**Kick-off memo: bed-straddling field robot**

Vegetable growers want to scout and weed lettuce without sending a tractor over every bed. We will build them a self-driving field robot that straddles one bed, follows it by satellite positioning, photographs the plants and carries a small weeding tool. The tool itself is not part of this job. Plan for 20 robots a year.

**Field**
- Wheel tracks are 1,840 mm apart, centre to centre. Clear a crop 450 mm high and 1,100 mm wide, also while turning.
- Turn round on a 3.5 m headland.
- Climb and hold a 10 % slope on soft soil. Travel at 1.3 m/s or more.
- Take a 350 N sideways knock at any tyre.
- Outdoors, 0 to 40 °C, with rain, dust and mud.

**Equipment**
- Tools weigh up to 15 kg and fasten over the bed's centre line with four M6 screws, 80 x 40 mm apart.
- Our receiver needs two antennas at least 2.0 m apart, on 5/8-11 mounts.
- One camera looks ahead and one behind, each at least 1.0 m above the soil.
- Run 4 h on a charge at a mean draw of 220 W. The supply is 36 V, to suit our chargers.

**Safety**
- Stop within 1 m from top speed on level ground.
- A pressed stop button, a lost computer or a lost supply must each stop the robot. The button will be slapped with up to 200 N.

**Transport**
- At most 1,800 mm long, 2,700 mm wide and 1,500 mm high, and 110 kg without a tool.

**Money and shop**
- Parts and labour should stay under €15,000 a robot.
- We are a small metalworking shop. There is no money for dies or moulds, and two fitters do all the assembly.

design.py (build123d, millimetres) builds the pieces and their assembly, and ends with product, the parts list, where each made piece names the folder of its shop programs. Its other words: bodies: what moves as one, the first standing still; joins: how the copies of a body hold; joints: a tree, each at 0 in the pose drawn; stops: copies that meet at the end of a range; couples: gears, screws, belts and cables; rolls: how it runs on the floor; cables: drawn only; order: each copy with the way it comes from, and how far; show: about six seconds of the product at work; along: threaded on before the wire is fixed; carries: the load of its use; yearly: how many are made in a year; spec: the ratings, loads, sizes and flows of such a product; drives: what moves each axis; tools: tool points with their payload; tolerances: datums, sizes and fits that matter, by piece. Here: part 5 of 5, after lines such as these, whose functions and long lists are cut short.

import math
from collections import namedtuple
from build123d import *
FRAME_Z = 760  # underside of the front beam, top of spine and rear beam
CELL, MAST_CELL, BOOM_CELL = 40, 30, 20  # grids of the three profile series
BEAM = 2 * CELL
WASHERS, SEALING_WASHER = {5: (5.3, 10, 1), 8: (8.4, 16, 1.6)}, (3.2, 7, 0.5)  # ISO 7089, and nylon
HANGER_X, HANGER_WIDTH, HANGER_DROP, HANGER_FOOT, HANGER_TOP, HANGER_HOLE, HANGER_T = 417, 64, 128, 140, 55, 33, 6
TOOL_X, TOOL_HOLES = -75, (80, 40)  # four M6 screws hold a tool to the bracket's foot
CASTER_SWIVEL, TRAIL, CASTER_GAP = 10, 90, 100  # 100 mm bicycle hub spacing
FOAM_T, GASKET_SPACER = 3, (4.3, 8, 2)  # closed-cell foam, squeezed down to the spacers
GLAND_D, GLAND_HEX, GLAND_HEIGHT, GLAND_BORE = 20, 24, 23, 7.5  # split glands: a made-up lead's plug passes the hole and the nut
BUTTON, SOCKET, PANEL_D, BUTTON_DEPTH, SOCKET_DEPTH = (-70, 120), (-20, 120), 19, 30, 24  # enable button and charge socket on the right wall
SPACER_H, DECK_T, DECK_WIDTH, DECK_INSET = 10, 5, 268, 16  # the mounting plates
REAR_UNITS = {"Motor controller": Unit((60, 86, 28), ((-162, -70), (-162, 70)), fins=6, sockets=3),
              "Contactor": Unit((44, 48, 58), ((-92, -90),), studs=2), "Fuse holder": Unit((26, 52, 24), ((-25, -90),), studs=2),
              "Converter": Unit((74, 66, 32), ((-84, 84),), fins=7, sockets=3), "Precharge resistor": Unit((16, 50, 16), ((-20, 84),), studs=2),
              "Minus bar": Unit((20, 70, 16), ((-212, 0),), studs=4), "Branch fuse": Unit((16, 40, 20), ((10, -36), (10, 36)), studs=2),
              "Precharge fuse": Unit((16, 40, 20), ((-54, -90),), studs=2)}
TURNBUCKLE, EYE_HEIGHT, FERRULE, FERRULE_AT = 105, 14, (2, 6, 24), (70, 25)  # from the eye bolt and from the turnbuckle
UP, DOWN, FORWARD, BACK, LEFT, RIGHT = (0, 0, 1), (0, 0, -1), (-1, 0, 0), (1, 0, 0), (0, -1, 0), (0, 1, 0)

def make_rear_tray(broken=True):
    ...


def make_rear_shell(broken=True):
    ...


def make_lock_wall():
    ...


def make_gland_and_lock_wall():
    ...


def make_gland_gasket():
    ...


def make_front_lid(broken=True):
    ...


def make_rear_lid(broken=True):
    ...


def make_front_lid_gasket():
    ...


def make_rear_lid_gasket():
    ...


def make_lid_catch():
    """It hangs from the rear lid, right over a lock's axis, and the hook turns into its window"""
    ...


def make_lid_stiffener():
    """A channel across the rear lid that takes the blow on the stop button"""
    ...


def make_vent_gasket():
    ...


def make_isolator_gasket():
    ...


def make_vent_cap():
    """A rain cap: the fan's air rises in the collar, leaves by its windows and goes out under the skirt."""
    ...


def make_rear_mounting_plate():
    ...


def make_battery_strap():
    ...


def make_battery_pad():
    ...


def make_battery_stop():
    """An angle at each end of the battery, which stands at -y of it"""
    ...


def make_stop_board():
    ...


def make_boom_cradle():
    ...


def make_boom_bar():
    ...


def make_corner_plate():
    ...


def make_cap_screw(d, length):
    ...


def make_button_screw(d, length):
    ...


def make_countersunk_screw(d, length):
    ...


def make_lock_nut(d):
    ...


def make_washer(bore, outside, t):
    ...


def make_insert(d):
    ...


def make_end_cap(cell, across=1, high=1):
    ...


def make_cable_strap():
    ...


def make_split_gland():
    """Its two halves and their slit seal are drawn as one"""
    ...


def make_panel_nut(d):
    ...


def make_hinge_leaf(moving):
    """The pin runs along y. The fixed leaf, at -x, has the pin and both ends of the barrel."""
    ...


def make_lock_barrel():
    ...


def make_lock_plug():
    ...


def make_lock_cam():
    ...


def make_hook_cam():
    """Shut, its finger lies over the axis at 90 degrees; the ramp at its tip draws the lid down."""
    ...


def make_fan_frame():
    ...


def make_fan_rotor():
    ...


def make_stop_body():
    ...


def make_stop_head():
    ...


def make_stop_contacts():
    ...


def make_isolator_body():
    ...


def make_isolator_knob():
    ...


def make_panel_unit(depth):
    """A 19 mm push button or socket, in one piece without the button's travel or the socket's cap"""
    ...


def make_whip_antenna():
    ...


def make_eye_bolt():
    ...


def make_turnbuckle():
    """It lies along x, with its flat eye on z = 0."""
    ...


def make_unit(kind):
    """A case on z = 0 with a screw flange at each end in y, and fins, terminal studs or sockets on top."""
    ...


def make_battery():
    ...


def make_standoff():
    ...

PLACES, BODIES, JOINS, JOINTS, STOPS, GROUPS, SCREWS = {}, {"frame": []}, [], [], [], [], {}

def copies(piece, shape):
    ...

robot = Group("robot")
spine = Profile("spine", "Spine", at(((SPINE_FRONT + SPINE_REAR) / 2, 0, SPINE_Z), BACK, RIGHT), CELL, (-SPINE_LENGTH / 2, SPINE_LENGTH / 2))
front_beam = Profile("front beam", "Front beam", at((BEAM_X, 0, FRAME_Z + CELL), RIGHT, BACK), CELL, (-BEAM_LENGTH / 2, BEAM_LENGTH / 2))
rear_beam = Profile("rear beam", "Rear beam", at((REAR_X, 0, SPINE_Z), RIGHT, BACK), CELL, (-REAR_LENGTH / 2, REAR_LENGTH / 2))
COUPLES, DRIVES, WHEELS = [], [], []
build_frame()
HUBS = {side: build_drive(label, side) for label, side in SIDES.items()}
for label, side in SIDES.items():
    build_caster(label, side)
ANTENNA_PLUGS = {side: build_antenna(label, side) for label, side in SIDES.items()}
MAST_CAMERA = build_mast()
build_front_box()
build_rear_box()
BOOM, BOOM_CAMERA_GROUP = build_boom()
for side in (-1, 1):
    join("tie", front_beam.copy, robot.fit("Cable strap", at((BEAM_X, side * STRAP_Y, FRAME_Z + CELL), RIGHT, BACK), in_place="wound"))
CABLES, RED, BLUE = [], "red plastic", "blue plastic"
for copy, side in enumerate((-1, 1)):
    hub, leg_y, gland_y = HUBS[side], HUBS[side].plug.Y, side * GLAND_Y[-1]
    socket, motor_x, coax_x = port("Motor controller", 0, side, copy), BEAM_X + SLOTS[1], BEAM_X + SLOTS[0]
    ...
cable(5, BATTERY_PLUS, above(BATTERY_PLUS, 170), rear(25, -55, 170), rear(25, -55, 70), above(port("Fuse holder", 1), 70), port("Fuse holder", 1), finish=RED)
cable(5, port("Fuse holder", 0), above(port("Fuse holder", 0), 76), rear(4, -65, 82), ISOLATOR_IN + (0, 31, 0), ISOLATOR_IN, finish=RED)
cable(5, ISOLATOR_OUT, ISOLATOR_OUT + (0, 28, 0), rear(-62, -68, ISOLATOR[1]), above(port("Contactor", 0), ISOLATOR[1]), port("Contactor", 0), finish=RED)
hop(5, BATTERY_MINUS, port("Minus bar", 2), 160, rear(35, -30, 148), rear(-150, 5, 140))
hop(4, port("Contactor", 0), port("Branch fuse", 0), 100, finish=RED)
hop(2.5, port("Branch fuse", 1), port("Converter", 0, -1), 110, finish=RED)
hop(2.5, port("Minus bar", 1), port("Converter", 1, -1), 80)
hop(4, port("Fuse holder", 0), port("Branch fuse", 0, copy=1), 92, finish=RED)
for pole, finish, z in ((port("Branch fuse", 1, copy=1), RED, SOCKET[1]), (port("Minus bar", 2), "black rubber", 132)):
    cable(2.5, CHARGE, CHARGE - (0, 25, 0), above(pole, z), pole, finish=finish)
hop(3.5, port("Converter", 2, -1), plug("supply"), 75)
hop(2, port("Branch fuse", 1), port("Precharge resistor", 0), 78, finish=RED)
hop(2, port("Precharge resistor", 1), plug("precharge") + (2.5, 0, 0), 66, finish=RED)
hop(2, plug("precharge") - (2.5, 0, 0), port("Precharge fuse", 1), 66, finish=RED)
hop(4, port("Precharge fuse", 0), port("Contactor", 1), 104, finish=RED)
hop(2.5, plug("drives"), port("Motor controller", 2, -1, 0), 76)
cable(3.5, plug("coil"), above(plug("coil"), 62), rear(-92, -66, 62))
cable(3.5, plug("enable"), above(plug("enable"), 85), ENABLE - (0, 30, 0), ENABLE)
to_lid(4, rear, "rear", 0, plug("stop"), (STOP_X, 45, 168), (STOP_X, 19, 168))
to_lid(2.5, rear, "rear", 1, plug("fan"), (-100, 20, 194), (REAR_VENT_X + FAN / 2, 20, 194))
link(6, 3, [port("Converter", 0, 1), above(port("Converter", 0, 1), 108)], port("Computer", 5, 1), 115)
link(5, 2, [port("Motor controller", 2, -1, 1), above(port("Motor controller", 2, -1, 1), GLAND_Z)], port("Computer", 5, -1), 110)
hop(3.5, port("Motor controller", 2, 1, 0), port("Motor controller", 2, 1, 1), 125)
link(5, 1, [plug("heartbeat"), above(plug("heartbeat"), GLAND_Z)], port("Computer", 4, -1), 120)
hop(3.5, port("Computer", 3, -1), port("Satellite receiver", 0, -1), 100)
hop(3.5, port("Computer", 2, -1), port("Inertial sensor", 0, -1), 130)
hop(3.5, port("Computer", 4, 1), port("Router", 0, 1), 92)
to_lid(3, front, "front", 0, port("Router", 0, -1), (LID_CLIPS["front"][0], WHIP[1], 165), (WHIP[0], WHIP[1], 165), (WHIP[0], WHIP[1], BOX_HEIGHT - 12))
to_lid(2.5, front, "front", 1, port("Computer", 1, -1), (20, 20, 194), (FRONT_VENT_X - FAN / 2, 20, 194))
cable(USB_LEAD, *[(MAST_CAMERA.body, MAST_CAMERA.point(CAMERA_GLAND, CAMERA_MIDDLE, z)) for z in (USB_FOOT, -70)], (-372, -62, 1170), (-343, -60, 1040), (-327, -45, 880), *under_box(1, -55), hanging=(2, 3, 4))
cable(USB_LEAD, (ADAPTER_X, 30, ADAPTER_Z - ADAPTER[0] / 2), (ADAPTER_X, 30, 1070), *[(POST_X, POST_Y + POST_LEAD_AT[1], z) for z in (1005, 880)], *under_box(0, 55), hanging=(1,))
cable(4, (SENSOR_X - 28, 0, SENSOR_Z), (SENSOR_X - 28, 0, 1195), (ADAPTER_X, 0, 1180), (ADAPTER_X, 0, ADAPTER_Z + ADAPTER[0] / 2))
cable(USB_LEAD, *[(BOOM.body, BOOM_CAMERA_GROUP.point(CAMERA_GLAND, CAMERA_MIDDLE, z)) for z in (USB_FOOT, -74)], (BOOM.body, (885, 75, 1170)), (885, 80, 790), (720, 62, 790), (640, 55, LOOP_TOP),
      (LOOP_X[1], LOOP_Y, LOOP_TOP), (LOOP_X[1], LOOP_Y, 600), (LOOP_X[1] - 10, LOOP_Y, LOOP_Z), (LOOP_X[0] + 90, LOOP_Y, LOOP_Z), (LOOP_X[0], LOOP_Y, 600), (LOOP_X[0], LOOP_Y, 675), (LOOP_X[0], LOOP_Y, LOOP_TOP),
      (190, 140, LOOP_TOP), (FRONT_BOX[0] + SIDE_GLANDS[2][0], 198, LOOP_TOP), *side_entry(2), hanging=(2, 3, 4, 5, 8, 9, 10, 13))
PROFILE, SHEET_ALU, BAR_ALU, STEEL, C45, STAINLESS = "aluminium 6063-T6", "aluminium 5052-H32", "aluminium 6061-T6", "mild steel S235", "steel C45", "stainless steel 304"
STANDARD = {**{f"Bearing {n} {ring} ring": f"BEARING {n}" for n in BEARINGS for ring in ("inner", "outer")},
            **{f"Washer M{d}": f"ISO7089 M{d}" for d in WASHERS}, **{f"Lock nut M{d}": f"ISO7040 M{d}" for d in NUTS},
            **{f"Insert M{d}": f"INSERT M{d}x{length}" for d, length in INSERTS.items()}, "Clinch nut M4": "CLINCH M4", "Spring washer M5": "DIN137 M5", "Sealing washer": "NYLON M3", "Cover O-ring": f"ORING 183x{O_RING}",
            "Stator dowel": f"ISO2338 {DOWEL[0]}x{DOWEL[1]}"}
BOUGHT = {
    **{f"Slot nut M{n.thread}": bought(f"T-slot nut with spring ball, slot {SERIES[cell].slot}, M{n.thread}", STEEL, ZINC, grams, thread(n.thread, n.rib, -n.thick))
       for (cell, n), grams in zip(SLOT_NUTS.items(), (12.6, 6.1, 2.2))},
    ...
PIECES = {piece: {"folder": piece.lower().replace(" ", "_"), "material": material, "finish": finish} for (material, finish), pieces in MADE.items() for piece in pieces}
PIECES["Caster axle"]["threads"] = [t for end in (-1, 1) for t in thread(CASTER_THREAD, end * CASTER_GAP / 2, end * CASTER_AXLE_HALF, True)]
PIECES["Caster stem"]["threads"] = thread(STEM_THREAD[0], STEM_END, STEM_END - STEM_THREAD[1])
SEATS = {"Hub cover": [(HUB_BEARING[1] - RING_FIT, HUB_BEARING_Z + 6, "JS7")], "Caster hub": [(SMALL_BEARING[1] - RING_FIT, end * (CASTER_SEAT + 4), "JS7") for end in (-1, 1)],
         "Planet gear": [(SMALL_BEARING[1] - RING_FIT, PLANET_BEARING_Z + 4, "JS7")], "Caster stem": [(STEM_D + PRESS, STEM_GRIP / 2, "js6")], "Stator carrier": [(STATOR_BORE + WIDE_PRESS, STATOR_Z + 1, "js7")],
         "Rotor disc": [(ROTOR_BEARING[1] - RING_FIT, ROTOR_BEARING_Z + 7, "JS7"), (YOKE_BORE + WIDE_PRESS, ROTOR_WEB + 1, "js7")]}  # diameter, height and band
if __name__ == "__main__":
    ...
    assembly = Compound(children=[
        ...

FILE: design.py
        *copies("Split gland", make_split_gland()),  # Split gland
        *copies("Panel nut M20", make_panel_nut(GLAND_D)),  # Panel nut M20
        *copies("Panel nut M16", make_panel_nut(16)),  # Panel nut M16
        *copies("Gland gasket", make_gland_gasket()),  # Gland gasket
        *copies("Gasket spacer", make_washer(*GASKET_SPACER)),  # Gasket spacer
        *copies("Plate spacer", make_washer(6.4, 16, SPACER_H)),  # Plate spacer
        *copies("Front lid", make_front_lid()),  # Front lid
        *copies("Front lid gasket", make_front_lid_gasket()),  # Front lid gasket
        *copies("Vent gasket", make_vent_gasket()),  # Vent gasket
        *copies("Vent cap", make_vent_cap()),  # Vent cap
        *copies("Insert M4", make_insert(4)),  # Insert M4
        *copies("Fan frame", make_fan_frame()),  # Fan frame
        *copies("Fan rotor", make_fan_rotor()),  # Fan rotor
        *copies("Button screw M4x25, nylon patch", make_button_screw(4, 25)),  # Button screw M4x25, nylon patch
        *copies("Whip antenna", make_whip_antenna()),  # Whip antenna
        *copies("Lock barrel", make_lock_barrel()),  # Lock barrel
        *copies("Lock plug", make_lock_plug()),  # Lock plug
        *copies("Panel nut M19", make_panel_nut(19)),  # Panel nut M19
        *copies("Lock cam", make_lock_cam()),  # Lock cam
        *copies("Cap screw M6x22, thread lock", make_cap_screw(6, 22)),  # Cap screw M6x22, thread lock
        *copies("Hinge leaf, fixed", make_hinge_leaf(False)),  # Hinge leaf, fixed
        *copies("Hinge leaf, moving", make_hinge_leaf(True)),  # Hinge leaf, moving
        *copies("Countersunk screw M4x10, thread lock", make_countersunk_screw(4, 10)),  # Countersunk screw M4x10, thread lock
        *copies("Rear mounting plate", make_rear_mounting_plate()),  # Rear mounting plate
        *copies("Motor controller", make_unit(REAR_UNITS["Motor controller"])),  # Motor controller
        *copies("Contactor", make_unit(REAR_UNITS["Contactor"])),  # Contactor
        *copies("Fuse holder", make_unit(REAR_UNITS["Fuse holder"])),  # Fuse holder
        *copies("Converter", make_unit(REAR_UNITS["Converter"])),  # Converter
        *copies("Precharge resistor", make_unit(REAR_UNITS["Precharge resistor"])),  # Precharge resistor
        *copies("Minus bar", make_unit(REAR_UNITS["Minus bar"])),  # Minus bar
        *copies("Branch fuse", make_unit(REAR_UNITS["Branch fuse"])),  # Branch fuse
        *copies("Precharge fuse", make_unit(REAR_UNITS["Precharge fuse"])),  # Precharge fuse
        *copies("Board standoff", make_standoff()),  # Board standoff
        *copies("Stop board", make_stop_board()),  # Stop board
        *copies("Cap screw M3x6, thread lock", make_cap_screw(3, 6)),  # Cap screw M3x6, thread lock
        *copies("Battery stop", make_battery_stop()),  # Battery stop
        *copies("Battery", make_battery()),  # Battery
        *copies("Battery strap", make_battery_strap()),  # Battery strap
        *copies("Battery pad", make_battery_pad()),  # Battery pad
        *copies("Rear tray", make_rear_tray()),  # Rear tray
        *copies("Rear shell", make_rear_shell()),  # Rear shell
        *copies("Lock wall", make_lock_wall()),  # Lock wall
        *copies("Gland and lock wall", make_gland_and_lock_wall()),  # Gland and lock wall
        *copies("Rear lid", make_rear_lid()),  # Rear lid
        *copies("Lid catch", make_lid_catch()),  # Lid catch
        *copies("Lid stiffener", make_lid_stiffener()),  # Lid stiffener
        *copies("Rear lid gasket", make_rear_lid_gasket()),  # Rear lid gasket
        *copies("Enable button", make_panel_unit(BUTTON_DEPTH)),  # Enable button
        *copies("Charge socket", make_panel_unit(SOCKET_DEPTH)),  # Charge socket
        *copies("Isolator gasket", make_isolator_gasket()),  # Isolator gasket
        *copies("Isolator body", make_isolator_body()),  # Isolator body
        *copies("Isolator knob", make_isolator_knob()),  # Isolator knob
        *copies("Button screw M4x10, nylon patch", make_button_screw(4, 10)),  # Button screw M4x10, nylon patch
        *copies("Stop button body", make_stop_body()),  # Stop button body
        *copies("Stop button head", make_stop_head()),  # Stop button head
        *copies("Panel nut M22", make_panel_nut(22)),  # Panel nut M22
        *copies("Stop button contacts", make_stop_contacts()),  # Stop button contacts
        *copies("Hook cam", make_hook_cam()),  # Hook cam
        *copies("Boom cradle", make_boom_cradle()),  # Boom cradle
        *copies("Boom bar", make_boom_bar()),  # Boom bar
        *copies("End cap 20x20", make_end_cap(BOOM_CELL)),  # End cap 20x20
        *copies("Corner plate", make_corner_plate()),  # Corner plate
        *copies("Washer M5", make_washer(*WASHERS[5])),  # Washer M5
        *copies("Cap screw M5x40, nylon patch", make_cap_screw(5, 40)),  # Cap screw M5x40, nylon patch
        *copies("Turnbuckle", make_turnbuckle()),  # Turnbuckle
        *copies("Cap screw M5x40", make_cap_screw(5, 40)),  # Cap screw M5x40
        *copies("Lock nut M5", make_lock_nut(5)),  # Lock nut M5
        *copies("Wire ferrule", make_washer(*FERRULE)),  # Wire ferrule
        *copies("Eye bolt", make_eye_bolt()),  # Eye bolt
        *copies("Cable strap", make_cable_strap()),  # Cable strap
    ])

product = {
    "name": "Row-straddling field robot",
    "yearly": 20,
    "pieces": {**PIECES, **{piece: {"bought": name} for piece, name in STANDARD.items()},
               **{piece: {"bought": name, "material": STAINLESS, "finish": "stainless steel"} for piece, name in SCREWS.items()}, **BOUGHT},
    "bodies": BODIES,
    "joins": JOINS,
    "joints": JOINTS,
    "stops": STOPS,
    "couples": COUPLES,
    "drives": DRIVES,
    "tolerances": {piece: {"features": [{"at": [d / 2, 0, z], "size": band} for d, z, band in seats]} for piece, seats in SEATS.items()},
    "rolls": {"along": FORWARD, "wheels": WHEELS},
    "tools": [{"on": robot.hanger, "at": [HANGER_X + TOOL_X, 0, FRAME_Z - BEAM - HANGER_DROP], "payload_kg": 15}],
    "carries": [{"on": [robot.hanger], "newtons": 150}],
    # Rails. 36 V, 40 A: battery -> 40 A fuse -> isolator -> contactor -> two motor controllers (6 mm2 red), back by the minus bar (6 mm2 black).
    # 36 V, 10 A: isolator -> branch fuse 1 -> converter and precharge resistor. The precharge lead joins the contactor's output through a 2 A fuse.
    # Charging, 42 V, 8 A: socket -> branch fuse 2 -> 40 A fuse -> battery, back by the minus bar. The battery's plug is keyed.
    # 12 V, 10 A: converter -> stop board (2.5 A with brakes, contactor and rear fan) and computer (3 A), which feeds receiver, router, sensor interface and front fan.
    # 5 V: from the computer's USB sockets to both cameras and the inertial sensor; from each motor controller to its Hall board (30 mA).
    # Motors: each controller drives three phases (1.5 mm2; 11 A rated, limited to 17 A) and reads three Hall latches and a thermistor,
    # through one 6.5 mm cable with a plug on the fork leg. The latches are the wheel's encoder, 280 counts a turn. The casters have no wiring.
    # The casters would lift at 59 N m a wheel when it brakes or starts backward, so the controllers limit that way to 12 A, 42 N m.
    # Brakes: each hub has a spring-applied brake, 8 N m at the rotor and 37 N m at the wheel. The stop board's brake output (12 V, 0.85 A each)
    # holds it off through two cores of the motor cable. With 15 kg aboard they stop the robot in 0.7 m from 1.5 m/s, and hold it on a 19 % slope.
    # Stop: the mushroom has one closed contact in the plus and one in the return of latch relay, precharge relay, contactor coil and brakes.
    # Either contact, a lost heartbeat or a lost supply drops the latch: the contactor opens, the controllers' enable line falls and the brakes close.
    # Only the enable button sets the latch again. The board then precharges the controllers through 100 ohms and measures their bus; it closes the
    # contactor and lifts the brakes if that bus began empty (no welded contactor) and has filled, and if both contacts were seen to open together.
    # Signals: CAN from the computer to both controllers, its heartbeat to the stop board; coax from both survey antennas and the whip.
    # Plugs on the stop board, each keyed to its own lead: supply Micro-Fit 3.0 2-way; precharge VH 2-way; brakes XH 2-way (wired alike), contactor coil XH 3-way,
    # stop button XH 4-way; fan PH 2-way, enable button PH 3-way, controllers' enable PH 4-way, heartbeat PH 5-way.
    # Cables end at their sockets and studs, without their plugs and lugs
    "cables": CABLES,
    "order": GROUPS + robot.steps,
    "show": [{"move": {"roll": 1200, "left swivel": -CASTER_SWIVEL, "right swivel": -CASTER_SWIVEL}, "seconds": 2.5},
             {"move": {"camera tilt": -30, "boom": 25}, "seconds": 1}, {"move": {"camera tilt": 0, "boom": 0}, "seconds": 1}, {"move": {"roll": 2400}, "seconds": 2.5}],
    "spec": {"grams": 84700, "volts": 36, "watts": 220, "run_hours": 4, "use": "vehicle, outdoor", "celsius": [0, 40]},
}
